Beginners want a quadcopter small enough to fly in a living room or a calm garden, with a picture from the air on their phone. They cannot yet hold one still by hand, so it should keep its place over a patterned floor. They fly in short turns, swap the battery themselves, and expect to take off from the bare floor.

We need a palm-sized camera quadcopter for this market. The pilot sets the camera's angle before a flight, and it must stay there. The battery pack must come out without tools and must not go in the wrong way round. Control and picture use the licence-free 2.4 GHz band. The craft must also take the clip-on propeller guards we already sell. Each guard has two pegs for 1.9 mm holes, 5.8 mm apart, 6.6 mm outboard of the rotor's axis.

The maker is a toy factory with its own plastics shop. No mould may have more than one moving side core, and assembly is by hand at benches.

| Item | Target or limit |
|---|---|
| Yearly volume | 200,000 |
| Flying weight with pack | 50 g at most |
| Size over turning rotors | 160 x 160 mm at most |
| Height, at any camera angle | 60 mm at most |
| Flight time on one charge | 0.115 h (6.9 min) |
| Power in flight | about 11 W from a 3.7 V pack |
| Lift at full throttle | at least 1.5 times flying weight |
| Camera view | level to at least 60 degrees down |
| Hand force to change the pack | 15 N at most |
| Stance | level on a flat floor for take-off |
| Range of control and picture | 40 m in the open |
| Factory cost | 12 US dollars at most |

# The design

## Grams, watts and four small rotors

I start with the energy, because it sets the heaviest bought item. 11 W for 0.115 h is 1.27 Wh. A 300 mAh cell at 3.7 V holds 1.11 Wh and falls short. A 400 mAh cell holds 1.48 Wh, so the flight uses 86 % of it. I take a pouch cell of 20 x 8 x 30 mm, 32 long with its protection board, at 9.5 g.

The cost limit decides the drive. Brushless motors would last longer, but each needs a three-phase controller. A brushed coreless motor needs one transistor and one diode. I choose a 7 x 20 mm can with a 1 mm shaft. Four weigh 4 x 3.49 = 14 g.

The propeller goes straight onto the shaft. With the motors 60 mm from the centre on the diagonals, the 160 mm limit would allow propellers of about 75 mm. For the same lift, torque grows with diameter: 1.45 x 75/60 = 1.8 mN m at full throttle. At 0.84 mN m per ampere that is 2.2 A a motor, 8.6 A for four, too close to the battery plug's 9 A. Gears would cure that, at the price of four more shafts and their bearings. I stay with 60 mm and no gears. I estimate 0.8 mN m in hover against the motor's rated 1.0, and 1.45 at full throttle against a peak of 2.0. Four motors at 1.8 A and 0.4 A of electronics make 7.6 A. The plug carries 9 A and the cell 10 A.

The arms are fixed. Folding arms would pack smaller, but they need four hinges with live leads across them, and the rotors already fit the size limit. Each arm is a closed box of two half shells with 1 mm walls, 10 mm wide and 9 mm high at the neck. Full thrust of 0.27 N on a 17 mm lever gives only 4.6 N mm there, so moulding and knocks set the wall, not flight.

## Stacking pack, boards and cameras

The pack is heavy, so it lies under the rotor centre in a bay of the lower shell. The flight board sits above it under a canopy. The video board could go ahead of the pack in the same layer, but then the nose camera would move out to about 60 mm, and a body 28.6 mm wide would reach under the front rotor discs, which are 24.8 mm apart, and stand in their wash. I put the board in a shallow box under the bay instead. That costs height, which I have.

The belly box also holds a second camera that looks down through a ring, so that the craft can follow the floor's pattern. A barometer on the flight board helps with height. The craft stands on four hollow studs of this box, each 7.35 mm long.

The video board takes 5 V x 0.23 A = 1.15 W in a closed space. Four slots in the floor and two openings in the rear wall let air through, and foam tape separates the board from the downward camera.

For range, a sleeve dipole lies along the left edge of the box, with its whip led out at the tail. A wire under the canopy serves the control radio.

## A pack that lets go when it is pinched

The pack is 26 x 12.5 x 47 mm and slides in from the rear with 0.2 mm of play a side. A separate door would be one more part to lose. I cut a spring tongue into the pack's floor, with a catch and a thumb pad. The last 9 mm of the pack stay outside the bay, so the pinch that pulls it out also frees it.

The tongue is 14 mm wide and 1.2 mm thick, and the pad lies 17.4 mm from its root. The catch drops 0.7 mm into the bay's floor. Lifting it takes about 4 to 5 N at the pad, which bends the root to 4.7 N x 17.4 mm / 3.36 mm³ = 24 MPa. Riding in, the catch can bend it more: 9.4 N x 11 mm / 3.36 mm³ = 31 MPa. ABS yields at about 40 MPa; how many changes the root lasts is to be tested. A lug stops the tongue before it reaches the cell.

A key in the bay's upper left corner fits a 1.6 mm rebate that ends 8 mm short of the pack's tail, so a pack turned over or round does not enter. The plug mates blind, so the socket has funnel mouths, 2.2 mm wide for 1.0 mm pins. Lips and a wall of the bay take push and pull off the flight board.

## Tilting the nose camera without a motor

A servo would add weight and cost for a view that is set before take-off. The camera housing turns by hand on two 3.6 mm pins moulded on the belly cover. An O-ring on each pin, squeezed 0.2 mm, holds the angle. I estimate 3 mN m of friction; a 2 g camera with its weight 5 mm off the axis pulls with 0.1 mN m. Tabs stop it at level and at 70 degrees. The housing splits on the tilt axis and closes round the pins, held by four pressed pegs.

## Moulds and small parts

At 200,000 a year all housings are injection moulded in ABS. The only side core is in the lower shell, where it forms the mouth of the bay. The belly cover's parting steps down to the tilt axis, so its pins need none. Propellers are PP, which bends in a knock. Two are handed each way, and pips pair the clockwise ones with their pods. Soft TPE feet press the motors up against the upper shell. The pack's halves are ultrasonically welded: a ridge of 0.6 x 0.3 mm on the tray's rim melts into the joint. The boards are FR4. Seventeen screws, all 1.4 x 5, hold the flight board, the shells and the belly cover.

## Wires stay in one half

Everything that is soldered to the flight board belongs to the upper shell. Button, flight board and motors go in from below. The motor leads lie in combs, the lights press in over them, and all pairs are soldered from the open side. The lower shell brings only the feet, and twelve screws close it. The belly box is built beside it and joined by a five-way lead with a plug at each end; three screws hold it. Propellers and pack come last. For service, three screws open the belly box and twelve more the body.

## Check against the brief

Weight is missed: I estimate 57 g against 50. Shells and cover make about 20 g of it. Walls of 0.8 mm would save 4 g at most, so thinning them does not close the gap. The shells and cover must still go to 0.8 mm, if they fill and survive falls, and the buyer must say whether the 53 g or more that remain will do.

Size is met at 145 x 145 mm against 160. Height is met at 51.5 mm against 60, whatever the camera's angle. The view is met at 0 to 70 degrees; that it holds in flight is to be tested.

The stance is met at any camera angle. The lens ring is 3.35 mm proud, and the camera, fully down, reaches 3.5 mm below it. On points no longer than the ring, a flight with a tilted view would have to start from the hand or the edge of a table, with beginners' fingers beside turning rotors. So the studs are 3.35 + 3.5 + 0.5 = 7.35 mm long. They stand more than 70 degrees off the downward camera's axis, well outside its picture, and weigh 0.3 g together.

Flight time and power are to be tested; the cell has 14 % in hand at 11 W. Lift is missed on a low pack and otherwise to be tested. Four times 27 g is 1.9 times the weight, but that needs 1.8 A x 0.9 ohm + 2.0 V = 3.6 V at the motors, and the cell sags under load. At 2.9 V I estimate 19,500 rpm, which gives 1.9 x (19.5/22.5)² = 1.4 times the weight, so a low pack misses the limit of 1.5. The flight controller therefore lands the craft before lift falls below that. 1.5 times the weight needs 22,500 x √(1.5/1.9) = 20,000 rpm, which takes 1.42 A x 0.9 ohm + 1.78 V = 3.1 V at the motors at full throttle. What the cell shows in hover at that point, and whether 0.115 h are still reached, has to be tested.

Pack forces are to be tested: about 5 N to free it and 11 N to push it home. So is the release itself: when the pack lies on the bay's floor the catch engages 0.9 mm, and the tongue's stop lets it lift hardly more. The lug must therefore be lowered a little before release, as far as the cell allows. The picture's dipole is made for 2.4 GHz; the control radio isn't specified yet and must be chosen for the same band. Range and place-keeping are to be tested, as is the video board's temperature, my least certain point. Both cameras share one video chip, so filming may disturb place-keeping; if it does, the downward camera needs a chip of its own.

The guard holes are met: 1.9 mm wide, 2 x 2.9 = 5.8 mm apart and 66.6 - 60 = 6.6 mm outboard. The mould limit is met with one side core, in the lower shell. Volume suits the moulded parts, though hand-soldering the arms' leads is the slow step: 16 a craft make 3.2 million joints a year at the boards, and the bench time for them has still to be worked out. Cost is not costed, which must be done against the 12 dollars before release; brushed motors, no gears, the hand-set camera and a single side core all serve it.

The model that follows doesn't have the thinner walls or the lower lug yet. They, the landing voltage and the costing hold up its release: walls and lug shape the moulds, the voltage shows whether the cell is large enough, and the costing whether the 12 dollars are kept.

design.py (build123d, millimetres) builds the pieces and their assembly, and ends with product, the parts list, where each made piece names the folder of its shop programs. Its other words: bodies: what moves as one, the first standing still; joins: how the copies of a body hold; joints: a tree, each at 0 in the pose drawn; after: joints that move first; holds_by: the pair that keeps a setting, or hand, or load; flexible: thin and springy; stops: copies that meet at the end of a range; cables: drawn only; order: each copy with the way it comes from, and how far; show: about six seconds of the product at work; comes_out: pulls right out; flexes: a piece that bends as the hinge; in_place: wound, tied or threaded where it sits; limbs: a latch, tab or flap that bends as part of its piece; yearly: how many are made in a year; spec: the ratings, loads, sizes and flows of such a product; drives: what moves each axis; tools: tool points with their payload; balances: it walks, flies, swims or balances. Part 1 of 2:

FILE: design.py
"""Palm-sized camera quadcopter: two moulded shells, four coreless motors, a slide-in battery pack and a belly box with two cameras.

The pieces of the airframe share one frame: X to the right, Y forward, Z up in flight, the origin midway between
the motors on the seam of the shells."""
import math
from functools import cache

from build123d import *


# Mouldings
WALL = 1.0
CASE_WALL = 1.2  # the camera's housing, and the pack's sides and floor
RIB = 1.0
DRAFT = 0.6  # degrees
PLAY = 0.2  # a side, between mouldings that slide

# Screws for plastics
SCREW_D, SCREW_HEAD_D, SCREW_HEAD_H = 1.4, 2.7, 1.15
SCREW_L, SCREW_POINT, POINT_ANGLE = 5, 1.1, 26.5  # leaves two diameters of full thread in each boss
PILOT_D, CLEAR_D, BOSS_D, WELL_D = 1.1, 1.6, 3.1, 3.1
BOSS_CORE_D = 1.4  # hollows a boss behind its pilot
SEAT = 1.1  # plastic under a screw's head
TIP_ROOM = 0.55  # pilot beyond a screw's tip
PILOT_POINT = 0.8  # under a pod's round shoulder the pilot ends in a cone like the screw's

# Arms; a place on an arm is (along it from the centre, across it)
ARMS = {"front right": 45, "front left": 135, "rear left": 225, "rear right": 315}
MOTOR_R = 60
POD_R = 9.5
NECK_R, NECK_HALF = 43, 5
WAIST, NOSE = 19.8, 23.3  # from the centre to the rim between two arms: sides and tail, front
WAIST_RUN, NOSE_RUN = 7.5, 14  # how far the rim runs straight on from there
LOWER_SKIN = dict(hub=9.5, arm=6.5, neck=3.6, flat=5.6)  # depths, and the radius of the pod's flat
UPPER_SKIN = dict(hub=7.5, arm=5.8, neck=5.4, flat=7)
BAND_W, BAND_RISE = 1.0, 0.15  # the band round each neck
POD_SCREW_T = 7.5
GUARD_AT, GUARD_D = (66.6, 2.9), 1.9  # holes for a propeller guard
GUARD_Z, GUARD_ANGLE = -2.4, 37
LIGHT_R = 49.2
LEG_R, LEG_Z, LEG_TIP, LEG_ROOT = 30.8, -11, (8.4, 4.6), (10.4, 6.2)  # oval sockets for landing legs
LEG_HEX, LEG_SEAT_Z = 3, -4.6  # the well in each, across its flats
COMB_R, COMB_SLOT, COMB_Z = 41, 1.25, 2.6  # slots in the upper shell that hold the leads above the seam

# Motor towers and feet
TOWER_Z, TOWER_D, TOWER_DRAFT = -9.5, 9.7, 5
TOWER_MOUTH_D, LOBE_R, LOBE_W = 6.0, 3.7, 2.6
CHANNEL_R, CHANNEL_W = 6.2, 3.4  # the rib in which the motor leads climb
FOOT_RISE, FOOT_DOME_R, FOOT_FLANGE, FOOT_PAD = 1.0, 5.3, 0.9, 1.2
SLEEVE_D, SLEEVE_DRAFT, SLEEVE_MOUTH_D = 9.1, 4, 4.2
SLEEVE_WINDOW = (3, 7)  # wide, high
GRIP_L, GRIP_TIGHT = 3, 0.09  # three flats centre the can in its sleeve
FOOT_SQUEEZE = 0.4  # the foot's pads press the can to the sleeve's shoulder and keep it from turning

# Coreless motor 7 x 20
MOTOR_D, MOTOR_L, MOTOR_NOSE_D = 7, 20, 2.5
SHAFT_D, SHAFT_OUT = 1.0, 5
MOTOR_TAIL_Z = TOWER_Z + WALL + FOOT_FLANGE + FOOT_PAD
MOTOR_FACE_Z = MOTOR_TAIL_Z + MOTOR_L

# Propellers, from the hub's lower face
PROP_Z = MOTOR_FACE_Z + WALL
HUB_D, HUB_H = 3.6, 6
HUB_BORE_D, HUB_TIGHT, HUB_BORE_L = 1.06, 0.08, SHAFT_OUT - WALL  # three flats grip the shaft, which seats on the floor
BLADE_Z, BLADE_CAMBER, BLADE_EDGE = 3.2, 0.04, 0.5
BLADE = [  # radius, leading edge, trailing edge, pitch angle, thickness
    (0.8, 1.3, 1.3, 24, 1.3), (4, 2.1, 2.0, 26, 1.1), (8, 3.7, 3.3, 25, 1.0), (12, 4.4, 4.0, 21, 0.95), (16, 4.3, 4.1, 17, 0.9),
    (20, 4.0, 3.9, 14, 0.9), (24, 3.5, 3.5, 12, 0.85), (27, 2.9, 2.9, 10, 0.8), (29, 2.3, 2.3, 9, 0.8), (30, 1.3, 1.3, 9, 0.8)]
PROP_ANGLES = {"front right": -9, "front left": 37, "rear left": 44, "rear right": -78}
CLOCKWISE = ("front left", "rear right")
PIP_D, PIP_H, PIP_BLADE_R, PIP_POD_R = 1.2, 0.4, 6, 52  # pips on top pair the clockwise propellers with their pods

# Lights
LIGHT_D, LIGHT_H, LIGHT_FLANGE_D, LIGHT_FLANGE_H = 3.0, 1.9, 3.8, 0.8
LIGHT_Z = -LOWER_SKIN["neck"] + WALL + 0.6  # the seat of its flange
LIGHT_PITCH, LIGHT_LEG_L, LIGHT_CUP_D = 2.54, 1.8, 5.7

# Battery pack, from the middle of its rear face
PACK_W, PACK_H, PACK_L, PACK_EDGE = 26, 12.5, 47, 0.8
LID_T = 1.1  # the lid's top
PACK_TAIL = 9  # stands out of the bay, so that thumb and finger pinch it over the latch's pad
LOCATOR_H, LOCATOR_PLAY = 1.3, 0.05  # tongues on the tray's ribs guide the lid in the weld
DIRECTOR = (0.6, 0.3)  # wide, high: the ridge on the tray's rim that melts in the ultrasonic weld
MELT_FILM = DIRECTOR[1] / 2  # what its melt, a bead as wide as it, adds to the rim
SIDE_GROOVE_Y, SIDE_GROOVE = 7.3, (2.4, 0.15)  # wide, deep
GRIP_RIBS, GRIP_RIB = (1.8, 3.8, 5.8), (14, 0.35)  # on top of the tail: long, high
KEY, KEY_Y = 1.6, 8  # a rebate along the upper left edge takes the bay's key
TONGUE_W, TONGUE_TIP, TONGUE_ROOT, TONGUE_SLOT = 14, 2.5, 23, 1.0
PAD_Y, PAD_D, PAD_H = 5.6, 5.8, 1.5
CATCH_Y, CATCH_W, CATCH_H, CATCH_CREST, CATCH_IN = 11.5, 8, 0.9, 0.6, 25  # square behind; the last is its ramp, in degrees
CATCH_SLOT = (-0.15, 2.7)  # from the catch's square face
LUG_Y, TONGUE_LIFT = 7.5, 1.5  # a lug on the tongue meets the lid's cross wall before the tongue reaches the cell
CELL_W, CELL_T, CELL_L, CELL_BOARD, CELL_Y = 20, 8, 30, 2, 9  # size 802030, 32 long with its protection board
TAPE = (16, 20, 0.4, 1.5)  # width, length, thickness, corner
SHIELD = (17, 20, 0.2, 1)  # the same of the film that covers the cell over the tongue and its slot
PLUG_X, PLUG_PITCH, PLUG_PIN_D, PLUG_PIN_L, PLUG_TAG_Y = 4.5, 2.5, 1.0, 3.3, 1.1
PLUG_W, PLUG_EARS, PLUG_L, EAR_T, EAR_HALF = 6.4, 9.6, 2.3, 1.0, 3
SOCKET_H, SOCKET_L = 4, 4.4
FUNNEL_D, FUNNEL_L, THROAT_D, CONTACT_BACK = 2.2, 0.5, 1.3, 0.7  # the socket's mouths gather the pins, wherever the pack lies in the bay's play

# Battery bay
BAY_HALF, BAY_Z, BAY_REAR, BAY_FRONT = 14.3, -17.5, -18.9, 22.4
BAY_INNER = PACK_W / 2 + PLAY
FLOOR_Z = BAY_Z + WALL
PACK_Z = FLOOR_Z + PLAY + PACK_H / 2
CEILING_Z = PACK_Z + PACK_H / 2 + PLAY
PACK_REAR = BAY_REAR - PACK_TAIL
PLUG_Y = PACK_REAR + PACK_L
SIDE_WALL_Y = -15.3  # the side walls end here
ROOF_Y, MOUTH_DRAFT = -13, 1  # so far the mouth is a tunnel, which keeps the pack level as it goes in
LEDGE_X, LEDGE_Z, LEDGE_REAR, LEDGE_FRONT, LEDGE_EDGE = 16, -9.5, -21.8, 11.5, 0.7

# Belly cover
BELLY_Z, BELLY_HALF, BELLY_FRONT = -23.5, 14, 23
FRONT_SCREW, FRONT_WELL_D = (13.7, 21.2), 4.6
REAR_LUG, LUG_W = (12.5, -11.3), 3.1
PANEL_X, PANEL_Y, PANEL_DEPTH = (-7.1, 9.6), (-18, 6.6), 0.4
PANEL_RIBS, PANEL_RIB_W = (-6.3, -2, 0, 2, 6.3), 0.6
VENTS, VENT = ((-4.2, -8), (4.2, -8), (8.2, -8), (8.2, 1.1)), (5.1, 1.4)
REAR_VENT_X, REAR_VENT = 4.7, (4.4, 3.5)  # wide, high: air enters with the nose flex and leaves here
LENS_Y, LENS_PAD, LENS_PAD_H, LENS_RING_D, LENS_HOLE_D = 3.1, 10.8, 0.6, 10, 6.8
CAMERA_TAPE = (7, 7, 0.5, 1)  # width, length, thickness, corner: keeps the board's heat off the downward camera
MARK_Y = 12.9
HUMP_X, HUMP_R, HUMP_FRONT = -10.6, 3.4, 10.3  # the antenna's housing
HUMP_OVALS, HUMP_WINDOW_Y = (-6.7, 0.1), 4.8
HUMP_H = HUMP_R - 0.05  # the lens ring is as high
STUDS = (11.5, 15.5), (-11.5, 15.5), (4.2, -15), (-4.2, -15)  # the craft stands level on these
STUD_D, STUD_H, STUD_DRAFT = BOSS_CORE_D + 2 * WALL, 7.35, 3  # so high that the camera clears the ground at any tilt
FORK_X, FORK_BLEND = (9.5, 13), 0.8
FORK_HOLE_Y, FORK_HOLE_D = 27.8, 0.9  # in the right prong only

# Nose camera; its own Z is the line of sight, its Y points down
TILT_Y, TILT_Z, TILT_RANGE = 33.3, (BAY_Z + BELLY_Z) / 2, 70
CHEEK_R, CHEEK_X, CHEEK_TIP = 4.35, 12.7, 14.2
PIN_D, PIN_END, RING_X = 3.6, 5.4, 6.8
RING_BORE, RING_CORD, RING_SQUEEZE = 3, 1, 0.2
STOP_R, STOP_T, STOP_X = (2.3, 4), 2, 10.9
HOUSING_W, HOUSING_H, HOUSING_CORNER = 18.5, 12.2, 2.8  # the studs keep it off the ground
HOUSING_BACK, HOUSING_BROW, HOUSING_FRONT, HOUSING_BEVEL = 6.3, 6.1, 9.1, 2.4
PEG_Y, PEG_D, PEG_L, BEARING_T = 3.6, 1.3, 2.6, 1.5  # four pegs on the bearing ribs press the halves together
MODULE_W, MODULE_H, BARREL_D, BARREL_H, GLASS_D = 8, 2.1, 6.3, 2.8, 2.6
FLEX_X, FLEX_W, FLEX_T, FLEX_TAIL_W = 0.8, 8, 0.15, 9.5

# Boards
BOARD_T = 0.8
FLIGHT_W, FLIGHT_L, FLIGHT_Z, FLIGHT_SCREW_Y = 26, 30, 0.5, 12.4
FLIGHT_NOTCH = (2.2, 5.4)
FLIGHT_TAB_X, FLIGHT_TAB_FRONT = (0.2, 9.4), PLUG_Y + PLUG_L  # carries the battery plug
GUIDE_X, GUIDE_RAMP = 12.1, (3, 1.6)  # ribs that keep the pack down, and their lead-in: long, high
MOTOR_PADS, LIGHT_PADS = ((11.7, 9.2), (11.7, 7.4)), ((11.7, 12.2), (11.7, 13.7))  # plus, minus; mirrored to each corner
BATTERY_PADS, BATTERY_HOLE_D = [(PLUG_X + hand * PLUG_PITCH / 2, PLUG_Y + PLUG_TAG_Y) for hand in (-1, 1)], 1.2
SWITCH_AT, BARO_AT, RADIO_PAD = (0, -6.6), (-6.6, 11.6), (-5.2, -13.8)
BARO_PAD, BARO_TAPE = (6.5, 4.8, 2, 1), (3, 4.8, 1, 1)  # width, length, thickness, corner
BARO_EDGE = BARO_AT[0] + 4.5  # pad and tape end here
SWITCH_H, SWITCH_TRAVEL = 2.5, 0.25  # the longest travel within its tolerance, 0.15 +- 0.1
LINK_X, LINK_Y, LINK_WAYS = -6.6, 11.6, 5  # socket of the video lead
VIDEO_HALF, VIDEO_REAR, VIDEO_FRONT, VIDEO_Z = 12.3, -8.4, 18.8, -20.5
VIDEO_PEGS, VIDEO_RESTS = ((10.5, -6.4), (-10.5, 12)), ((10.5, 12), (-10.5, -6.4))
REAR_FPC_Y, FRONT_FPC_Y, FPC_MOUTH, FPC_SLOT_Z = -4, 14.4, 3.8, 0.8
VIDEO_SOCKET_AT, VIDEO_PITCH = (-7.8, 1.6), 1.2

# Antenna: sleeve and whip are each a quarter wave in their plastic
ANTENNA_X, ANTENNA_Y, ANTENNA_D = -9.6, (-16.5, 6.5), 2.8
WHIP_D, WHIP_END = 0.8, (-10.7, -39.5, -18.3)
COAX_BEND = 3 * WHIP_D
COAX_PAD = (ANTENNA_X, ANTENNA_Y[1] + COAX_BEND)

# Canopy and power button
CANOPY = dict(half=15, rear=18.6, front=22.2, height=11.5, top=(5.5, 11.5, 7))
BUTTON_D, BUTTON_GUIDE, BUTTON_STEM_D = 5.4, 2.6, 1.8
BUTTON_SUNK, BUTTON_DISH = 0.2, 0.6  # under the crown, so that nothing flat presses it
BUTTON_FLOAT = 0.4  # over its flange, so that no stack of tolerances holds the switch down

POSE = Pos(0, 0, PROP_Z + HUB_H) * Rot(180, 0, 0)
PACK = Pos(0, PACK_REAR, PACK_Z)
CAMERA = Pos(0, TILT_Y, TILT_Z) * Rot(-90, 0, 0)
FLIGHT_TOP = FLIGHT_Z + BOARD_T
VIDEO_TOP = VIDEO_Z + BOARD_T
BELLY_FLEX_Z = VIDEO_Z - CAMERA_TAPE[2]
CUT = Mode.SUBTRACT


def slope(height, draft=DRAFT):
    return abs(height) * math.tan(math.radians(draft))


def both(x, y):
    return (x, y), (-x, y)


def on_arms(along, across=0):
    """The same place on all four arms, X along the arm; both sides of it if across is given."""
    return [Rot(0, 0, angle) * Pos(along, side) for angle in ARMS.values() for side in sorted({across, -across})]


class Post(BasePartObject):
    """A round along Z: diameter d at its tip, wider at its root by the draft."""

    def __init__(self, d, root, tip, draft=DRAFT, mode=Mode.ADD):
        plane = Plane((0, 0, tip), x_dir=(1, 0, 0), z_dir=(0, 0, root - tip))
        height = abs(root - tip)
        solid = Solid.make_cone(d / 2, d / 2 + slope(height, draft), height, plane) if draft else Solid.make_cylinder(d / 2, height, plane)
        super().__init__(solid, mode=mode)


class Slab(BasePartObject):
    """A block along Z: it spans xs and ys at its tip, with round corners, and is larger at its root by the draft."""

    def __init__(self, xs, ys, root, tip, corner=0, draft=DRAFT, mode=Mode.ADD):
        wires = []
        for z, more in ((root, slope(root - tip, draft)), (tip, 0)):
            face = Face.make_rect(abs(xs[1] - xs[0]) + 2 * more, abs(ys[1] - ys[0]) + 2 * more, Plane((sum(xs) / 2, sum(ys) / 2, z)))
            wires.append((face.fillet_2d(corner + more, face.vertices()) if corner else face).outer_wire())
        super().__init__(Solid.make_loft(wires, ruled=True), mode=mode)


def span(width, middle=0):
    return middle - width / 2, middle + width / 2


def crush_bore(d, shaft_d, tight):
    """A round of diameter d with three flats that lie tight on a shaft, one of them toward -X."""
    with BuildSketch() as bore:
        Circle(d / 2)
        RegularPolygon((shaft_d - tight) / 2, 3, major_radius=False, mode=Mode.INTERSECT)
    return bore.sketch


def hex_bore(shaft_d):
    """Six flats that yield to a shaft, two of them square to X."""
    with BuildSketch() as bore:
        RegularPolygon((shaft_d - GRIP_TIGHT) / 2, 6, major_radius=False, rotation=30)
    return bore.sketch


def pilot(mouth, depth, point=0):
    """A screw's pilot hole with its lead-in, from the height mouth upward (downward for a negative depth); point: so much of its end is a cone."""
    way = math.copysign(1, depth)
    shoulder = mouth + depth - way * point
    with BuildPart() as hole:
        Post(PILOT_D, mouth, shoulder, draft=0.5)
        Post(PILOT_D, mouth, mouth + way * 0.25, draft=40)
        if point:
            Post(PILOT_D - 2 * slope(point, POINT_ANGLE), shoulder, mouth + depth, draft=POINT_ANGLE)
    return hole.part


# The sculpted skins


def flank(rim, crest, heights):
    """A surface that rises steeply from the rim and rounds over to the crest; both are Bezier curves in plan."""
    columns = []
    for outer, inner, height in zip(map(Vector, rim), map(Vector, crest), heights):
        columns.append([outer + (inner - outer) * inward + Vector(0, 0, height * up) for inward, up in ((0, 0), (0.03, 0.55), (0.45, 1), (1, 1))])
    return Face.make_bezier_surface(columns)


def closed(faces, *levels):
    """The solid that these faces bound, with flat faces at the levels where they end."""
    for z in levels:
        edges = [e for f in faces for e in f.edges() if all(abs(e.position_at(t).Z - z) < 1e-6 for t in (0, 0.5, 1))]
        faces = faces + [Face(wire) for wire in Wire.combine(edges)]
    return Solid(Shell(faces))


def quarter(centre, a, b):
    """Bezier points of a quarter ellipse from across the axis to along it."""
    return [(centre, b), (centre + 0.552 * a, b), (centre + a, 0.552 * b), (centre + a, 0)]


@cache
def skin(side, wall=0.0):
    """Half of the X-shaped body, above the seam (side 1) or below it (-1); with wall, the room inside."""
    sizes = UPPER_SKIN if side > 0 else LOWER_SKIN
    hub, arm, neck = (side * (sizes[key] - wall) for key in ("hub", "arm", "neck"))
    pod, half, flat = POD_R - wall, NECK_HALF - wall, sizes["flat"] - wall / 3

    def root(waist, run):
        r, run = (waist - wall) / math.sqrt(2), run / math.sqrt(2)
        rim = [(r, r), (r + run, r - run), (28, half + 0.9), (NECK_R, half)]
        return flank(rim, [(0, 0), (0.5, 0), (30, 0), (NECK_R, 0)], [hub, hub, arm, neck])

    pod_faces = [
        flank([(NECK_R, half), (50.5 + wall / 2, half - 0.2), (53 + wall / 2, pod), (MOTOR_R, pod)], [(NECK_R, 0), (49, 0.8), (55, flat), (MOTOR_R, flat)], [neck] * 4),
        flank(quarter(MOTOR_R, pod, pod), quarter(MOTOR_R, flat, flat), [neck] * 4)]
    faces = []
    for angle in ARMS.values():
        for hand in (1, -1):
            hub_face = root(NOSE, NOSE_RUN) if angle + 45 * hand == 90 else root(WAIST, WAIST_RUN)
            faces += [(f if hand > 0 else f.mirror(Plane.XZ)).rotate(Axis.Z, angle) for f in (hub_face, *pod_faces)]
    return closed(faces, 0, neck)


def canopy(wall=0.0):
    """The egg-shaped hood over the flight board; with wall, the room inside."""
    top_half, top_rear, top_front = CANOPY["top"]
    height, faces = CANOPY["height"] - wall, []
    for turn, length, top in ((90, CANOPY["front"], top_front), (-90, CANOPY["rear"], top_rear)):
        face = flank(quarter(0, length - wall, CANOPY["half"] - wall), quarter(0, top - wall / 3, top_half - wall / 3), [height] * 4)
        faces += [f.rotate(Axis.Z, turn) for f in (face, face.mirror(Plane.XZ))]
    return closed(faces, 0, height)


def neck_band(side):
    height = side * ((UPPER_SKIN if side > 0 else LOWER_SKIN)["neck"] + BAND_RISE)
    half = NECK_HALF + BAND_RISE
    with BuildPart() as band:
        with BuildSketch(Plane.YZ):
            with BuildLine():
                for hand in (1, -1):
                    Bezier((hand * half, 0), (hand * 0.97 * half, 0.55 * height), (hand * 0.55 * half, height), (0, height))
                Line((-half, 0), (half, 0))
            make_face()
        extrude(amount=BAND_W / 2, both=True)
    return band.part


def trefoil(d, lobe_r, lobe_w):
    """The tower's mouth and the foot in it: a circle with three lobes, one toward the body."""
    with BuildSketch() as shape:
        with PolarLocations(0, 3, 180):
            Rectangle(lobe_r + 1, lobe_w, align=(Align.MIN, Align.CENTER))
        Circle(d / 2)
        Circle(lobe_r, mode=Mode.INTERSECT)
    return shape.sketch


# Lower shell


def tower():
    """What stands under one pod, about the motor's axis."""
    pod_z = GUARD_Z + 0.2
    with BuildPart() as part:
        Post(TOWER_D, pod_z, TOWER_Z, TOWER_DRAFT)
        Slab((-CHANNEL_R, -3), span(CHANNEL_W), pod_z, TOWER_Z, corner=0.4, draft=TOWER_DRAFT)
        chamfer(part.edges().group_by(Axis.Z)[0], 0.2)
        extrude(Pos(0, 0, TOWER_Z) * trefoil(TOWER_MOUTH_D, LOBE_R, LOBE_W), amount=WALL, mode=CUT)
        with Locations((-CHANNEL_R + 1.1, 0)):
            Post(1.5, TOWER_Z, TOWER_Z + 0.15, draft=20, mode=CUT)  # round mark
    return part.part


def guard_sector(radius, z0, z1, more=0):
    """The flat at a pod's tip on which a propeller guard seats; more widens its angle."""
    reach = POD_R + 2
    with BuildPart() as sector:
        with BuildSketch(Plane.XY.offset(z0)):
            Polygon((0, 0), *((reach, y) for y in span(2 * slope(reach, GUARD_ANGLE + more))), align=None)
            Circle(radius, mode=Mode.INTERSECT)
        extrude(amount=z1 - z0)
    return sector.part


def leg_socket():
    with BuildPart() as leg:
        for z, (length, width) in ((-2, LEG_ROOT), (LEG_Z, LEG_TIP)):
            with BuildSketch(Plane.XY.offset(z)):
                Ellipse(length / 2, width / 2)
        loft()
        with BuildSketch(Plane.XY.offset(LEG_Z)):
            Ellipse(LEG_TIP[0] / 2 - 0.5, LEG_TIP[1] / 2 - 0.5)
        extrude(amount=0.35, mode=CUT)
    return leg.part


def leg_well():
    with BuildPart() as well:
        with BuildSketch(Plane.XY.offset(LEG_SEAT_Z)):
            RegularPolygon(LEG_HEX / 2, 6, major_radius=False)
        extrude(amount=LEG_Z - LEG_SEAT_Z, taper=-DRAFT)
    return well.part


def ledge(hand):
    """The rounded step along the bay's right side (hand 1) or its left (-1)."""
    with BuildPart() as step:
        Slab((hand * (BAY_INNER - 2), hand * LEDGE_X), (LEDGE_REAR, LEDGE_FRONT), CEILING_Z, LEDGE_Z, corner=1.6)
        fillet(step.edges().group_by(Axis.Z)[0], LEDGE_EDGE)
    return step.part


def bay_mouth(rear=-30):
    """The tunnel at the bay's rear, with the lead-in of its floor and the key in its upper left corner"""
    with BuildPart() as mouth:
        for y, drop in ((ROOF_Y, 0), (BAY_REAR + 0.8, 0), (BAY_REAR, 0.35), (rear, 0.35)):
            more = slope(y - ROOF_Y, MOUTH_DRAFT)
            with BuildSketch(Plane.XZ.offset(-y)):
                with Locations((0, FLOOR_Z - drop)):
                    Rectangle(2 * (BAY_INNER + more), CEILING_Z - FLOOR_Z + drop + more, align=(Align.CENTER, Align.MIN))
        loft(ruled=True)
        with BuildSketch(Plane.XZ.offset(-ROOF_Y)):
            with Locations((-BAY_INNER, CEILING_Z)):
                Rectangle(2 * KEY, 2 * KEY)
        extrude(amount=ROOF_Y - PACK_REAR - KEY_Y - 2 * PLAY, taper=MOUTH_DRAFT, mode=CUT)
    return mouth.part


@cache
def lower_shell_outside():
    """The solid body with all that is formed from below."""
    with BuildPart() as shell:
        add(skin(-1))
        with Locations(on_arms(NECK_R)):
            add(neck_band(-1))
        with Locations(on_arms(MOTOR_R)):
            add(guard_sector(POD_R + 1, GUARD_Z - 3, GUARD_Z), mode=CUT)
            add(guard_sector(POD_R - 0.15, GUARD_Z, 0))
            add(tower())
        with Locations(on_arms(LEG_R)):
            add(leg_socket())

        # battery bay: tail plate, ledges, box, and the bosses and lugs of the belly cover
        with BuildSketch(Plane.XY.offset(CEILING_Z)):
            with BuildLine():
                tail = ThreePointArc((-BAY_HALF, -22.7), (0, 0.4 - WAIST), (BAY_HALF, -22.7))
                Polyline(tail @ 1, (BAY_HALF, -14), (-BAY_HALF, -14), tail @ 0)
            make_face()
        extrude(amount=-CEILING_Z)
        for hand in (1, -1):
            add(ledge(hand))
        Slab(span(2 * BAY_HALF), (SIDE_WALL_Y, BAY_FRONT), 0, BAY_Z, corner=0.5)
        Slab(span(PACK_W), (BAY_REAR, 0), FLOOR_Z, BAY_Z, draft=0)
        with Locations(*both(*FRONT_SCREW)):
            Post(BOSS_D + 0.3, 0, BAY_Z)
            add(pilot(BAY_Z, SCREW_L - SEAT + TIP_ROOM), mode=CUT)
        with Locations(*both(*REAR_LUG)):
            Slab(span(LUG_W), span(LUG_W), BAY_Z, BELLY_Z + WALL, corner=0.4)
        with Locations(both(*REAR_LUG)[1]):
            add(pilot(BELLY_Z + WALL, SCREW_L - WALL + TIP_ROOM), mode=CUT)
        with Locations(*VIDEO_PEGS, *VIDEO_RESTS):
            Post(2.2, BAY_Z, VIDEO_TOP)  # these hold the video board down
        Slab(span(CATCH_W + 1), [PACK_REAR + CATCH_Y + y for y in CATCH_SLOT], BAY_Z - 1, FLOOR_Z + 0.5, mode=CUT)  # the pack's catch drops in here
        Slab(span(7.2, LINK_X), (18.2, BAY_FRONT - 1.1), BAY_Z - 1, FLOOR_Z + 0.5, corner=0.6, mode=CUT)  # way of the video lead

        # holes of the pods and arms
        with Locations(on_arms(MOTOR_R, POD_SCREW_T)):
            Post(WELL_D, -5, -SEAT, mode=CUT)
            Post(CLEAR_D, -SEAT, 0, mode=CUT)
        with Locations(on_arms(*GUARD_AT)):
            Post(GUARD_D, GUARD_Z, 0, mode=CUT)
        with Locations(on_arms(LIGHT_R)):
            Post(LIGHT_D + PLAY, -5, LIGHT_Z, mode=CUT)
            Post(LIGHT_D + PLAY, -LOWER_SKIN["neck"] - 0.2, -LOWER_SKIN["neck"] + 0.4, draft=35, mode=CUT)
        with Locations(on_arms(LEG_R)):
            add(leg_well(), mode=CUT)
            Post(CLEAR_D, LEG_SEAT_Z, LEG_SEAT_Z + SEAT, mode=CUT)
    return shell.part


@cache
def lower_shell_room():
    """The room inside, with bosses, seats and ribs left standing in it"""
    seat_z = TOWER_Z + WALL
    pod_floor = -LOWER_SKIN["neck"] + WALL
    with BuildPart() as room:
        add(skin(-1, WALL))
        Slab(span(2 * BAY_HALF + 0.3), (-30, ROOF_Y - 0.4), LEDGE_Z, CEILING_Z + WALL + 0.1, mode=CUT)  # walls and roof of the bay's mouth
        Slab(span(2 * (LEDGE_X - WALL)), (ROOF_Y - 0.6, LEDGE_FRONT - WALL), -1, LEDGE_Z + WALL, corner=0.8)
        Slab(span(2 * BAY_INNER), (ROOF_Y - 0.8, BAY_FRONT - WALL), 0, FLOOR_Z)
        with Locations(*both(*FRONT_SCREW)):
            Post(BOSS_D + 0.2, FLOOR_Z - 1, -3, mode=CUT)
            Post(BOSS_CORE_D, -2, BAY_Z + SCREW_L - SEAT + TIP_ROOM + WALL)
        with Locations(REAR_LUG):
            Post(BOSS_CORE_D, FLOOR_Z + 0.5, BELLY_Z + 2 * WALL)
        for hand in (1, -1):  # the battery plug's ears come down behind two lips, which take the pack's pull off the board
            lip, ear = PLUG_X + hand * (PLUG_W / 2 + PLAY), PLUG_X + hand * (PLUG_EARS / 2 + PLAY)
            Slab((lip, ear + hand * RIB), (PLUG_Y + 0.2, PLUG_Y + PLUG_L - EAR_T - 0.2), FLOOR_Z, PACK_Z + EAR_HALF, mode=CUT)
            Slab((ear, ear + hand * RIB), (PLUG_Y + 0.2, BAY_FRONT), FLOOR_Z, PACK_Z + EAR_HALF, mode=CUT)

        with Locations(on_arms(MOTOR_R)):
            add(guard_sector(POD_R, pod_floor - 1, 0, more=9), mode=CUT)
        with Locations(on_arms(MOTOR_R, POD_SCREW_T)):
            Post(WELL_D + 2 * WALL, pod_floor - 1, 0, mode=CUT)
        with Locations(on_arms(MOTOR_R)):
            Post(MOTOR_D + PLAY, MOTOR_TAIL_Z + 1.5, seat_z)
            Post(MOTOR_D + PLAY + 0.05, 0, MOTOR_TAIL_Z + 1, draft=8)
            Slab((WALL - CHANNEL_R, -2), span(CHANNEL_W - 2 * WALL), 0, seat_z + 0.3, corner=0.3, draft=3)
            Slab((WALL - CHANNEL_R, -2), span(CHANNEL_W - 2 * WALL), pod_floor + 0.5, pod_floor - 1.5, corner=0.3, draft=25)  # funnel for the leads
        with Locations(on_arms(LIGHT_R)):
            Post(LIGHT_D + 2 * WALL, pod_floor - 0.5, LIGHT_Z, mode=CUT)
        with Locations(on_arms(LEG_R)):
            Post(WELL_D + 2 * WALL, LEG_Z, LEG_SEAT_Z + SEAT + 1, mode=CUT)
            Post(BOSS_D + 0.1, LEG_SEAT_Z + SEAT + 1, LEG_SEAT_Z + SEAT, draft=8)  # takes the upper shell's boss
    return room.part


def make_lower_shell():
    with BuildPart() as shell:
        add(lower_shell_outside())
        add(bay_mouth(), mode=CUT)
        add(lower_shell_room(), mode=CUT)
    return shell.part


# Upper shell


@cache
def upper_shell_outside():
    top = CANOPY["height"]
    with BuildPart() as shell:
        add(skin(1))
        add(canopy())
        with Locations(on_arms(NECK_R)):
            add(neck_band(1))
        with Locations(on_arms(MOTOR_R)):
            Post(SLEEVE_D, UPPER_SKIN["neck"] - 1, PROP_Z, SLEEVE_DRAFT)
            Post(SLEEVE_D + 1, UPPER_SKIN["neck"] - 0.2, UPPER_SKIN["neck"] + 1.2, draft=40)
        chamfer(shell.edges().group_by(Axis.Z)[-1], 0.5)
        with Locations(on_arms(MOTOR_R)):
            Post(SLEEVE_MOUTH_D, PROP_Z, MOTOR_FACE_Z, mode=CUT)
            with PolarLocations(0, 3):  # cooling windows
                Slab((SLEEVE_MOUTH_D / 2 + WALL, MOTOR_D), span(SLEEVE_WINDOW[0]), PROP_Z, PROP_Z - SLEEVE_WINDOW[1], mode=CUT)
        with Locations(SWITCH_AT):
            Post(BUTTON_D + 2 * PLAY, top, top - BUTTON_GUIDE, mode=CUT)
            Post(BUTTON_D + 2 * PLAY, top, top - BUTTON_DISH, draft=55, mode=CUT)
        with Locations([place for name, place in zip(ARMS, on_arms(PIP_POD_R)) if name in CLOCKWISE]):
            Post(PIP_D, UPPER_SKIN["neck"] - 0.5, UPPER_SKIN["neck"] + PIP_H, draft=10)
        for x, length in ((-2.6, 5), (0, 6), (2.6, 5)):  # vents for the barometer and the board
            Slab(span(1.2, x), span(length, 2.5), top + 1, top - WALL - 0.3, corner=0.55, mode=CUT)
    return shell.part


def upper_shell_pilots():
    """Places, heights, depths and points of the screws' pilot holes."""
    return [(on_arms(MOTOR_R, POD_SCREW_T), 0, SCREW_L - SEAT + TIP_ROOM, PILOT_POINT),
            (on_arms(LEG_R), LEG_SEAT_Z + SEAT, SCREW_L - SEAT + TIP_ROOM, 0),
            ([Pos(0, y) for y in span(2 * FLIGHT_SCREW_Y)], FLIGHT_TOP, SCREW_L - BOARD_T + TIP_ROOM, 0)]


def light_cup():
    """Three flats grip a light's flange; the motor's leads lie in the slot behind it, in line with the tower's channel."""
    rim, seat = LIGHT_Z + 0.1, LIGHT_Z + LIGHT_FLANGE_H
    with BuildPart() as cup:
        Post(LIGHT_CUP_D, UPPER_SKIN["neck"], rim)
        extrude(Pos(0, 0, seat) * Rot(0, 0, 90) * crush_bore(LIGHT_FLANGE_D + 0.1, LIGHT_FLANGE_D, GRIP_TIGHT), amount=rim - seat, mode=CUT)
        Post(LIGHT_D + PLAY, seat, UPPER_SKIN["neck"] - WALL - 0.1, mode=CUT)
        Slab(span(LIGHT_CUP_D + 1), span(COMB_SLOT), rim, COMB_Z, mode=CUT)
    return cup.part


def guide_rib(end):
    """A rib along Y that ends at this height, with a ramp for the pack's nose."""
    rear, front = span(FLIGHT_NOTCH[1] - 0.6)
    with BuildPart() as rib:
        Slab(span(RIB), (rear, front), CANOPY["height"], end)
        with BuildSketch(Plane.YZ):
            Polygon((rear + GUIDE_RAMP[0], end), (rear - GUIDE_RAMP[0], end + 2 * GUIDE_RAMP[1]), (rear - GUIDE_RAMP[0], end), align=None)
        extrude(amount=RIB, both=True, mode=CUT)
    return rib.part


@cache
def upper_shell_fittings():
    """Bosses, ribs and posts, each from above the roof down to its end."""
    top, nose_rib = CANOPY["height"], FLIGHT_TAB_X[0] - 1.4
    with BuildPart() as fittings:
        for places, z, *_ in upper_shell_pilots():
            with Locations(places):
                Post(BOSS_D, top, z)
        with Locations(on_arms(MOTOR_R, POD_SCREW_T + 1.2)):
            Slab(span(BOSS_D - 0.4), span(2.4), top, 0)  # ties each pod boss to the wall
        with Locations(on_arms(LIGHT_R)):
            add(light_cup())
        with Locations(on_arms(COMB_R, (COMB_SLOT + RIB) / 2 + 0.05), on_arms(LEG_R, (BOSS_D + RIB) / 2 + COMB_SLOT + 0.1)):
            Slab(span(RIB), span(RIB), top, 0)  # combs
        with Locations(SWITCH_AT):
            Post(BUTTON_D + 2 * PLAY + 2 * WALL, top, top - BUTTON_GUIDE)
        add(Pos(GUIDE_X - 0.4, 0) * guide_rib(CEILING_Z))
        add(Pos(-GUIDE_X, 0) * guide_rib(CEILING_Z - KEY))  # runs in the pack's rebate
        for hand in (1, -1):
            Slab((hand * (GUIDE_X - 2.4), hand * (GUIDE_X - 0.2)), span(RIB), top, FLIGHT_TOP)  # the board rests on these
            for y in span(9):  # locate the lower shell's rim
                Slab((hand * 17, hand * 18.6), span(RIB, y), top, -1.2)
                Slab((hand * 17, hand * 21), span(RIB, y), top, 0)
        Slab(span(RIB, nose_rib), (FLIGHT_L / 2 + 1.5, PLUG_Y + PLUG_L - 0.2), top, CEILING_Z)  # keeps the pack's nose down
        Slab(span(RIB, nose_rib), (FLIGHT_L / 2 + 1.5, NOSE), top, 0)
        Slab((nose_rib, FLIGHT_TAB_X[0] + 2), span(RIB, FLIGHT_L / 2 + 2.5), top, FLIGHT_TOP)  # backs the board's tab
    return fittings.part


@cache
def upper_shell_room():
    """The room inside, and the same reaching below the seam, past the ends of the bosses and ribs."""
    seat = extrude(Pos(0, 0, MOTOR_FACE_Z) * crush_bore(MOTOR_D + 0.15, MOTOR_D, GRIP_TIGHT), amount=-GRIP_L, mode=Mode.PRIVATE)
    with BuildPart() as room:
        add(skin(1, WALL))
        add(canopy(WALL))
        Slab(span(120), span(120), 0, -6, draft=0)
        add(upper_shell_fittings(), mode=CUT)
        with Locations(on_arms(MOTOR_R)):
            add(seat)
            Post(MOTOR_D + 0.15, 2, MOTOR_FACE_Z - GRIP_L, SLEEVE_DRAFT)
        for places, z, depth, point in upper_shell_pilots():
            with Locations(places):
                add(pilot(z, depth, point))
    return room.part


def make_upper_shell():
    with BuildPart() as shell:
        add(upper_shell_outside())
        Slab(span(100), span(100), 0, -5, draft=0)  # stock for what reaches below the seam
        add(upper_shell_room(), mode=CUT)
    return shell.part


def make_power_button():
    """From the tip of its stem"""
    length = CANOPY["height"] - BUTTON_SUNK - FLIGHT_TOP - SWITCH_H
    flange = length + BUTTON_SUNK - BUTTON_GUIDE - BUTTON_FLOAT
    with BuildPart() as button:
        Post(BUTTON_D, flange, length)
        fillet(button.edges().sort_by(Axis.Z)[-1], 0.5)
        Post(BUTTON_D + 1.8, flange, flange - WALL)
        Post(BUTTON_D - 2 * WALL, flange - WALL, length - WALL - 0.1, mode=CUT)
        Post(BUTTON_STEM_D, length - WALL, 0)
    return button.part


# Belly cover


def cheek():
    """The right cheek with its pivot pin and the pin's groove for the friction ring, about the tilt axis."""
    groove = span(RING_CORD + 0.2, RING_X)
    with BuildPart() as part:
        with BuildSketch():
            with BuildLine():
                pin = Polyline((PIN_END, 0), (PIN_END + 0.05, PIN_D / 2 - 0.3), (PIN_END + 0.35, PIN_D / 2), (groove[0], PIN_D / 2), (groove[0], RING_BORE / 2),
                               (groove[1], RING_BORE / 2), (groove[1], PIN_D / 2), (FORK_X[0] - 0.1, PIN_D / 2), (FORK_X[0] - 0.05, CHEEK_R), (CHEEK_X, CHEEK_R))
                dome = RadiusArc(pin @ 1, (CHEEK_TIP - 0.1, 1.9), 6)
                Polyline(dome @ 1, (CHEEK_TIP, 0), pin @ 0)
            make_face()
        revolve(axis=Axis.X)
    return part.part


def hump(radius, rear):
    """The antenna's half-round housing, or its trough."""
    nose = HUMP_FRONT - HUMP_R
    with BuildPart() as part:
        with BuildSketch():
            with BuildLine():
                side = Polyline((0, nose + radius), (0, rear), (radius, rear + 0.05), (radius, nose))
                RadiusArc(side @ 1, side @ 0, -radius)
            make_face()
        revolve(axis=Axis.Y, revolution_arc=180)
    return Pos(HUMP_X, 0, BELLY_Z) * part.part


@cache
def belly_cover_outside():
    below, lug_x = BELLY_Z - HUMP_R - 1, -REAR_LUG[0]
    with BuildPart() as cover:
        Slab(span(2 * BELLY_HALF), (BAY_REAR, BELLY_FRONT), BAY_Z, BELLY_Z, corner=0.4, draft=1)
        with Locations(*both(*FRONT_SCREW)):
            Post(FRONT_WELL_D, BAY_Z, BELLY_Z - 0.15)
        for hand in (1, -1):
            Slab([hand * x for x in FORK_X], (BELLY_FRONT - 2, TILT_Y), BAY_Z, BELLY_Z, draft=0)
        roots = cover.edges().filter_by_position(Axis.Y, *span(0.4, BELLY_FRONT)).filter_by(lambda edge: math.isclose(abs(edge.center().X), FORK_X[0]))
        fillet(roots, FORK_BLEND)
        with Locations((0, TILT_Y, TILT_Z)):
            add([cheek(), cheek().mirror(Plane.YZ)])

        # ribbed panel, lens ring, studs and round mark
        with BuildSketch(Plane.XY.offset(BELLY_Z)):
            with Locations((sum(PANEL_X) / 2, sum(PANEL_Y) / 2)):
                Rectangle(PANEL_X[1] - PANEL_X[0], PANEL_Y[1] - PANEL_Y[0])
            with Locations([(x, 0) for x in PANEL_RIBS]):
                Rectangle(PANEL_RIB_W, 40, mode=CUT)
        extrude(amount=PANEL_DEPTH, mode=CUT)
        with Locations((0, LENS_Y)):
            Slab(span(LENS_PAD), span(LENS_PAD), BELLY_Z + PANEL_DEPTH, BELLY_Z - LENS_PAD_H, corner=0.5)
            Post(LENS_RING_D, BELLY_Z, BELLY_Z - HUMP_H, draft=5)
        fillet(cover.faces().filter_by(Plane.XY).sort_by(Axis.Z)[0].edges(), 0.4)
        with Locations(*STUDS):
            Post(STUD_D, BELLY_Z + PANEL_DEPTH, BELLY_Z - STUD_H, STUD_DRAFT)
        with Locations((0, LENS_Y)):
            Post(LENS_HOLE_D, below, BELLY_Z + 1.5, mode=CUT)
        with BuildSketch(Plane.XY.offset(BELLY_Z)):
            with Locations(*VENTS):
                SlotOverall(*VENT, rotation=90)
        extrude(amount=2, mode=CUT)
        with BuildSketch(Plane.XY.offset(BELLY_Z)):
            with Locations((0, MARK_Y)):
                Circle(1.15)
                Circle(0.5, mode=CUT)
        extrude(amount=0.2, mode=CUT)

        # antenna housing with its ovals, window, screw notch and the whip's way out
        add(hump(HUMP_H, BAY_REAR + 0.02))
        with BuildSketch(Plane.XY.offset(below)):
            with Locations([(HUMP_X + 0.8, y) for y in HUMP_OVALS]):
                SlotOverall(3.4, 1.3, rotation=90)
        ovals = extrude(amount=HUMP_R, mode=Mode.PRIVATE)
        add(ovals - hump(HUMP_R - 0.25, BAY_REAR), mode=CUT)
        Slab((-15, HUMP_X - 0.1), span(3.3, HUMP_WINDOW_Y), below, BELLY_Z - 0.3, corner=0.9, mode=CUT)
        Slab((-16, lug_x + WELL_D / 2 + 0.5), span(WELL_D, REAR_LUG[1]), below, BELLY_Z, corner=1.3, mode=CUT)
        Slab((HUMP_X - 1.5, ANTENNA_X + 0.6), (BAY_REAR - 1, BAY_REAR + 2.2), below, BAY_Z, corner=0.4, mode=CUT)

        with Locations((sum(FORK_X) / 2, FORK_HOLE_Y)):
            Post(FORK_HOLE_D, BELLY_Z, BELLY_Z + WALL, mode=CUT)
        with Locations(both(*REAR_LUG)[1]):
            Post(CLEAR_D - 0.1, BELLY_Z, BELLY_Z + WALL, mode=CUT)
        with Locations(*both(*FRONT_SCREW)):
            Post(WELL_D - 0.2, below, BAY_Z - SEAT, draft=0.5, mode=CUT)
            Post(CLEAR_D, BAY_Z - SEAT, BAY_Z, mode=CUT)
    return cover.part


def stop_pocket():
    """The room in the right cheek in which the camera's tab swings, about the tilt axis"""
    end = Rot(0, 0, 90 - TILT_RANGE)
    with BuildPart() as pocket:
        with BuildSketch(Plane.YZ.offset(FORK_X[0] - 0.2)):
            Polygon((0, 0), (end * Pos(0, -STOP_T)).position, (end * Pos(5, -STOP_T)).position, (5, 5), (0, 5), align=None)
            Circle(STOP_R[0] - PLAY, mode=CUT)
            Rectangle(STOP_R[0] - PLAY, 2, align=(Align.MIN, Align.MAX), mode=CUT)
        extrude(amount=STOP_X + 2 * PLAY - FORK_X[0])
    return pocket.part


def antenna_bed():
    """The groove along the trough's inner side in which the sleeve passes the screw"""
    width = ANTENNA_D + 0.1
    with BuildPart() as bed:
        with BuildSketch(Plane.XZ.offset(0.1 - ANTENNA_Y[0])):
            with Locations((ANTENNA_X, BELLY_Z)):
                Circle(width / 2)
                Rectangle(width, 2 * WALL, align=(Align.CENTER, Align.MIN))
        extrude(amount=ANTENNA_Y[0] - ANTENNA_Y[1] - 0.2)
    return bed.part


@cache
def belly_cover_room():
    floor = BELLY_Z + WALL
    with BuildPart() as room:
        Slab(span(2 * (BELLY_HALF - WALL)), (BAY_REAR + WALL, BELLY_FRONT - WALL), BAY_Z, floor, draft=1)
        Slab((HUMP_X + HUMP_R - WALL, PANEL_X[1] + 0.7), (BAY_REAR, PANEL_Y[1] + 0.7), floor - 1, floor + PANEL_DEPTH, mode=CUT)  # wall behind the panel
        Slab(span(MODULE_W + 2 * PLAY), span(MODULE_W + 2 * PLAY, LENS_Y), VIDEO_Z, BELLY_FLEX_Z - FLEX_T - MODULE_H, corner=0.6)
        trough = HUMP_R - WALL - 0.05
        add(hump(trough, BAY_REAR + WALL))
        Slab(span(2 * trough, HUMP_X), (BAY_REAR + WALL + 0.05, HUMP_FRONT - HUMP_R), floor + 0.5, BELLY_Z, draft=0)
        with Locations((HUMP_X, HUMP_FRONT - HUMP_R)):
            Post(2 * trough, floor + 0.5, BELLY_Z, draft=0)
        Slab((-16, WELL_D / 2 + WALL - REAR_LUG[0]), span(WELL_D + 2 * WALL, REAR_LUG[1]), BELLY_Z - HUMP_R, floor, mode=CUT)  # wall round the screw notch
        Slab((-16, ANTENNA_X), span(RIB, 0), BELLY_Z - HUMP_R, floor, mode=CUT)  # with that wall, it cradles the antenna's sleeve
        add(antenna_bed())
        for x, y in both(REAR_VENT_X, BAY_REAR + WALL / 2):
            Slab(span(REAR_VENT[0], x), span(2 * WALL, y), BAY_Z, BAY_Z - REAR_VENT[1], draft=5)
        with Locations(*both(*FRONT_SCREW)):
            Post(FRONT_WELL_D + 0.1, floor - 1, BAY_Z, mode=CUT)
        for x, y in both(*REAR_LUG):
            Slab(span(LUG_W + 1.2, x + math.copysign(0.4, x)), span(LUG_W + 2 * PLAY, y), BAY_Z, floor)
        with Locations(*VIDEO_PEGS, VIDEO_RESTS[0], (HUMP_X + HUMP_R + 0.6, VIDEO_RESTS[1][1])):
            Post(2.6, floor - 0.5, VIDEO_Z, mode=CUT)
        with Locations(*VIDEO_PEGS):
            Post(1.4, VIDEO_Z, VIDEO_TOP - 0.1, mode=CUT)
        with Locations(*STUDS):  # hollows the studs
            Post(BOSS_CORE_D, floor + 0.5, BELLY_Z - STUD_H + WALL, STUD_DRAFT)
        Slab(span(FLEX_W + 1, FLEX_X), (BELLY_FRONT - 2, BELLY_FRONT + 0.5), BAY_Z, VIDEO_TOP - 1)  # way of the nose flex
        for hand in (1, -1):
            Slab((hand * (FORK_X[0] + WALL), hand * (FORK_X[1] - WALL)), (BELLY_FRONT + 1.3, TILT_Y - WALL - 0.1), TILT_Z + CHEEK_R + 1, floor)
        with Locations((0, TILT_Y, TILT_Z)):
            add([stop_pocket(), stop_pocket().mirror(Plane.YZ)])
    return room.part


def make_belly_cover():
    with BuildPart() as cover:
        add(belly_cover_outside())
        add(belly_cover_room(), mode=CUT)
    return cover.part


# Camera housing


def housing_section(inset):
    return RectangleRounded(HOUSING_W - 2 * inset, HOUSING_H - 2 * inset, max(HOUSING_CORNER - inset * 0.6, 0.5))


def housing_pivot():
    """The pins' bearings and the friction rings' seats."""
    with BuildPart() as bore:
        Cylinder(PIN_D / 2 + 0.1, HOUSING_W + 0.4, rotation=(0, 90, 0))
        Cylinder(RING_BORE / 2 + RING_CORD - RING_SQUEEZE, 2 * RING_X + 2, rotation=(0, 90, 0))
    return bore.part


@cache
def camera_front_outside():
    with BuildPart() as half:
        for z, inset in ((0, 0), (HOUSING_BROW, 0.1), (HOUSING_FRONT, HOUSING_BEVEL)):
            with BuildSketch(Plane.XY.offset(z)):
                housing_section(inset)
        loft(ruled=True)
        Slab(span(2 * STOP_X), (-STOP_R[1], -STOP_R[0]), 0, STOP_T, draft=0)  # the tabs that end its travel
        Post(BARREL_D + 0.2, HOUSING_FRONT, HOUSING_FRONT - WALL, mode=CUT)
        Post(BARREL_D + 0.2, HOUSING_FRONT, HOUSING_FRONT - 0.3, draft=45, mode=CUT)
    return half.part


@cache
def camera_front_room():
    """The room inside, and the same reaching beyond the seam, past the pegs"""
    with BuildPart() as room:
        for z, inset in ((0, CASE_WALL), (HOUSING_BROW - 0.3, CASE_WALL + 0.1), (HOUSING_FRONT - CASE_WALL, HOUSING_BEVEL + 0.6)):
            with BuildSketch(Plane.XY.offset(z)):
                housing_section(inset)
        loft(ruled=True)
        Slab(span(MODULE_W + 0.3), span(HOUSING_H), HOUSING_FRONT, HOUSING_BROW, mode=CUT)  # the module's seat
        for x in span(MODULE_W + PLAY + RIB):  # keep the module from turning
            Slab(span(RIB, x), span(MODULE_W - 2), HOUSING_FRONT, HOUSING_BROW - 1.2, mode=CUT)
        extrude(Pos(0, 0, HOUSING_BROW) * hex_bore(BARREL_D), amount=HOUSING_FRONT - HOUSING_BROW - WALL)  # grips the module's barrel
        Post(BARREL_D - 0.1, HOUSING_BROW, HOUSING_BROW + 0.4, draft=45)
        for hand in (1, -1):  # the bearing ribs are one with the side walls
            Slab((hand * (RING_X - BEARING_T / 2), hand * HOUSING_W / 2), span(HOUSING_H), HOUSING_FRONT, 0, mode=CUT)
        add(housing_pivot())
        Slab(span(30), span(30), 0, -PEG_L - 2, draft=0)
        with GridLocations(2 * RING_X, 2 * PEG_Y, 2, 2):
            Post(PEG_D, 0, 0.3 - PEG_L, draft=0, mode=CUT)
            Post(PEG_D - 2 * slope(0.3, 30), 0.3 - PEG_L, -PEG_L, draft=30, mode=CUT)
    return room.part


def make_camera_front():
    with BuildPart() as half:
        add(camera_front_outside())
        Slab(span(20), span(20), 0, -PEG_L - 1, draft=0)  # stock for what reaches beyond the seam
        add(camera_front_room(), mode=CUT)
    return half.part

@cache
def camera_back_outside():
    with BuildPart() as half:
        with BuildSketch():
            housing_section(0)
        extrude(amount=-HOUSING_BACK, taper=1)
        fillet(half.edges().group_by(Axis.Z)[0], 2.5)
        Slab(span(FLEX_TAIL_W + 0.5, FLEX_X), span(1.2), -HOUSING_BACK - 1, -HOUSING_BACK + 2, mode=CUT)
    return half.part


def peg_socket():
    """Its flats grip a peg; from the seam, with a lead-in."""
    with BuildPart() as socket:
        extrude(hex_bore(PEG_D), amount=-PEG_L - 0.3)
        Post(PEG_D - 0.2, 0, -0.3, draft=40)
    return socket.part


@cache
def camera_back_room():
    """The room inside, and the same reaching beyond the seam, past the posts"""
    module_back = HOUSING_BROW - MODULE_H - FLEX_T
    with BuildPart() as room:
        with BuildSketch():
            housing_section(CASE_WALL)
        extrude(amount=CASE_WALL - HOUSING_BACK, taper=1)
        fillet(room.edges().group_by(Axis.Z)[0], 1.4)
        for hand in (1, -1):  # the bearing ribs are one with the side walls
            Slab((hand * (RING_X - CASE_WALL / 2), hand * HOUSING_W / 2), span(HOUSING_H), -HOUSING_BACK, 0, mode=CUT)
        with GridLocations(2 * RING_X, 2 * PEG_Y, 2, 2):
            Post(BOSS_D, -HOUSING_BACK, 0, mode=CUT)
            add(peg_socket())
        add(housing_pivot())
        Slab(span(30), span(30), 0, 6, draft=0)
        for hand in (1, -1):
            with Locations((FLEX_X + hand * 1.6, -2.2)):
                Post(1.5, -HOUSING_BACK, module_back, mode=CUT)  # presses the module to its seat
    return room.part


def make_camera_back():
    with BuildPart() as half:
        add(camera_back_outside())
        Slab(span(20), span(20), 0, 5, draft=0)  # stock for what reaches beyond the seam
        add(camera_back_room(), mode=CUT)
    return half.part


# Propellers and feet


def blade_line(row):
    """Trailing edge, crown and leading edge of the blade's middle line at one radius, as (y, z)."""
    _, lead, trail, pitch, _ = row
    rise = math.tan(math.radians(pitch))
    camber = BLADE_CAMBER * (lead + trail)
    return [(-trail, BLADE_Z - trail * rise - camber / 2), (0, BLADE_Z + camber / 2), (lead, BLADE_Z + lead * rise - camber / 2)]


@cache
def make_propeller_a():
    """Turns anticlockwise, seen from above."""
    with BuildPart() as prop:
        for row in BLADE:
            thick = (BLADE_EDGE, row[4], BLADE_EDGE)
            upper, lower = ([(y, z + way * t / 2) for (y, z), t in zip(blade_line(row), thick)] for way in (1, -1))
            with BuildSketch(Plane.YZ.offset(row[0])):
                with BuildLine():
                    ThreePointArc(*upper)
                    Line(upper[2], lower[2])
                    ThreePointArc(*lower[::-1])
                    Line(lower[0], upper[0])
                make_face()
        blade = loft()
        add(blade, rotation=(0, 0, 180))
        with BuildSketch(Plane.XZ):
            with BuildLine():
                side = Polyline((0.6, HUB_H), (0, HUB_H), (0, 0), (HUB_D / 2 - 0.25, 0), (HUB_D / 2, BLADE_Z - 1.4), (HUB_D / 2, BLADE_Z + 1.4))
                RadiusArc(side @ 1, side @ 0, -1.6)
            make_face()
        revolve(axis=Axis.Z)
        extrude(crush_bore(HUB_BORE_D, SHAFT_D, HUB_TIGHT), amount=HUB_BORE_L, mode=CUT)
        Post(0.8, 0, 0.5, draft=33, mode=CUT)
    return prop.part


def make_propeller_b():
    """Turns clockwise."""
    with BuildPart() as prop:
        add(make_propeller_a())
        mirror(about=Plane.XZ, mode=Mode.REPLACE)
        with Locations(*both(PIP_BLADE_R, 0)):
            Post(PIP_D, BLADE_Z + 0.2, BLADE_Z + 0.8 + PIP_H, draft=3)
    return prop.part


def make_foot():
    """From the face that lies in the tower's end; the motor stands on its three pads."""
    d, dome = TOWER_MOUTH_D - 0.4, WALL + FOOT_RISE
    with BuildPart() as foot:
        with Locations((0, 0, FOOT_DOME_R - dome)):
            Sphere(FOOT_DOME_R, rotation=(0, -90, 0))
        extrude(trefoil(d, LOBE_R - 0.25, LOBE_W - 0.3), amount=-dome - 1, mode=Mode.INTERSECT)
        Post(MOTOR_D - 0.1, 0, FOOT_FLANGE, draft=0)
        with BuildSketch(Plane.XY.offset(FOOT_FLANGE)):
            with PolarLocations(MOTOR_D / 2 - 0.3, 3):
                Rectangle(2, 2.4)
            Circle(MOTOR_D / 2 - 0.1, mode=Mode.INTERSECT)
        extrude(amount=FOOT_PAD + FOOT_SQUEEZE)
    return foot.part


# Battery pack


def pack_body(side, wall=0.0, floor=0.0):
    """One half of the pack's case; with wall and floor, the room inside."""
    inset = wall + 0.07
    with BuildPart() as half:
        Slab(span(PACK_W - 2 * inset), (inset, PACK_L - inset), 0, side * (PACK_H / 2 - floor), corner=PACK_EDGE + 0.2 - wall / 2)
        fillet(half.edges().group_by(Axis.Z)[-1 if side > 0 else 0], PACK_EDGE - wall / 2)
        if not wall:
            for x, y in both(PACK_W / 2, SIDE_GROOVE_Y):
                Slab(span(2 * SIDE_GROOVE[1], x), span(SIDE_GROOVE[0], y), side * PACK_H / 2, side * 1.4, mode=CUT)
    return half.part


def socket_window(side):
    return Slab(span(PLUG_W + 0.1, PLUG_X), (PACK_L - 2, PACK_L + 0.3), 0, side * (SOCKET_H / 2 + 0.05), mode=Mode.PRIVATE)


@cache
def pack_tray_outside():
    bottom = -PACK_H / 2
    with BuildPart() as tray:
        add(pack_body(-1))
        with BuildSketch(Plane.XY.offset(bottom)):  # frees the tongue
            with Locations((0, TONGUE_ROOT)):
                Rectangle(TONGUE_W + 2 * TONGUE_SLOT, TONGUE_ROOT - TONGUE_TIP + TONGUE_SLOT, align=(Align.CENTER, Align.MAX))
                Rectangle(TONGUE_W, TONGUE_ROOT - TONGUE_TIP, align=(Align.CENTER, Align.MAX), mode=CUT)
        extrude(amount=CASE_WALL + 0.3, mode=CUT)
        with Locations((0, PAD_Y)):  # thumb pad: a ring round a dish
            Post(PAD_D - 0.3, bottom, bottom - PAD_H, draft=5)
            Post(PAD_D - 3, bottom - PAD_H, bottom - 0.3, draft=20, mode=CUT)
        with BuildSketch(Plane.YZ):  # the catch: a long ramp going in, square coming out
            crest, front = bottom - CATCH_H, CATCH_Y + CATCH_CREST
            Polygon((CATCH_Y, bottom), (CATCH_Y, crest), (front, crest), (front + slope(CATCH_H, 90 - CATCH_IN), bottom), align=None)
        extrude(amount=CATCH_W / 2, both=True)
    return tray.part


@cache
def pack_tray_room():
    """The room inside, and the same reaching above the seam, past the ribs"""
    floor, wall, clear = CASE_WALL - PACK_H / 2, PACK_W / 2 - CASE_WALL, LOCATOR_PLAY + slope(LOCATOR_H + PACK_H / 2 - LID_T)
    with BuildPart() as room:
        Slab(span(40), span(PACK_L + 12, PACK_L / 2), 0, 3, draft=0)
        add(pack_body(-1, CASE_WALL, CASE_WALL))
        add(socket_window(-1))
        for hand in (1, -1):
            for y in span(CELL_L - 8, CELL_Y + CELL_L / 2):  # ribs that locate the cell, and the lid across
                Slab((hand * (CELL_W / 2 + 0.5), hand * (wall + 0.4)), span(CASE_WALL, y), floor - 0.3, 0, mode=CUT)
                Slab((hand * (CELL_W / 2 + 0.55), hand * (wall - clear)), span(LID_T, y), 0, LOCATOR_H, mode=CUT)
            end = PACK_L / 2 + hand * (PACK_L / 2 - CASE_WALL)  # ribs that locate the lid lengthwise
            Slab(span(CASE_WALL, -CELL_W / 2), (end - hand * 1.3, end + hand * 0.4), floor - 0.3, 0, mode=CUT)
            Slab(span(LID_T, -CELL_W / 2), (end - hand * 1.25, end - hand * clear), 0, LOCATOR_H, mode=CUT)
            ear = PACK_L - CASE_WALL - EAR_T - 0.15
            Slab(span(1.2, PLUG_X + hand * (PLUG_W / 2 + 0.8)), (ear - 1.4, ear), floor - 0.3, 1.5, mode=CUT)  # backs the socket's ear
        Slab(span(PLUG_EARS, PLUG_X), span(RIB, PACK_L - SOCKET_L - 0.8), floor - 0.3, SOCKET_H / 2 + 0.45, mode=CUT)  # shields the cell from the socket
        Slab(span(5), span(RIB, LUG_Y), floor - 0.3, -TONGUE_LIFT, mode=CUT)  # the tongue's stop lug
    return room.part


def make_pack_tray():
    with BuildPart() as tray:
        add(pack_tray_outside())
        Slab(span(PACK_W), (0, PACK_L), 0, 2.6, draft=0)  # stock for what reaches above the seam
        add(pack_tray_room(), mode=CUT)
    return tray.part


def pack_tray_room_as_moulded():
    """The tray's rim is moulded lower, with the energy director on it. The ultrasonic weld melts that into a bead, which makes up the height"""
    (width, height), rim, crest, inner = DIRECTOR, -MELT_FILM, CASE_WALL / 2, CASE_WALL + LOCATOR_PLAY
    with BuildPart() as film:
        Slab(span(40), span(PACK_L + 12, PACK_L / 2), 0, rim, draft=0)
        Slab(span(PACK_W - 2 * inner), (inner, PACK_L - inner), 0, rim, corner=0.4, draft=0, mode=CUT)
    with BuildPart() as director:
        for inset, root, tip, mode in ((crest - 0.02, rim, rim + height, Mode.ADD), (crest + width / 2, rim + height, rim, CUT)):
            Slab(span(PACK_W - 2 * inset), (inset, PACK_L - inset), root, tip, corner=PACK_EDGE + 0.35 - inset, draft=43, mode=mode)
        Slab(span(PLUG_W + 2 * width, PLUG_X), span(2 * CASE_WALL, PACK_L), rim + height, rim, mode=CUT)
    with BuildPart() as room:
        add([pack_tray_room(), film.part])
        add(director, mode=CUT)
    return room.part
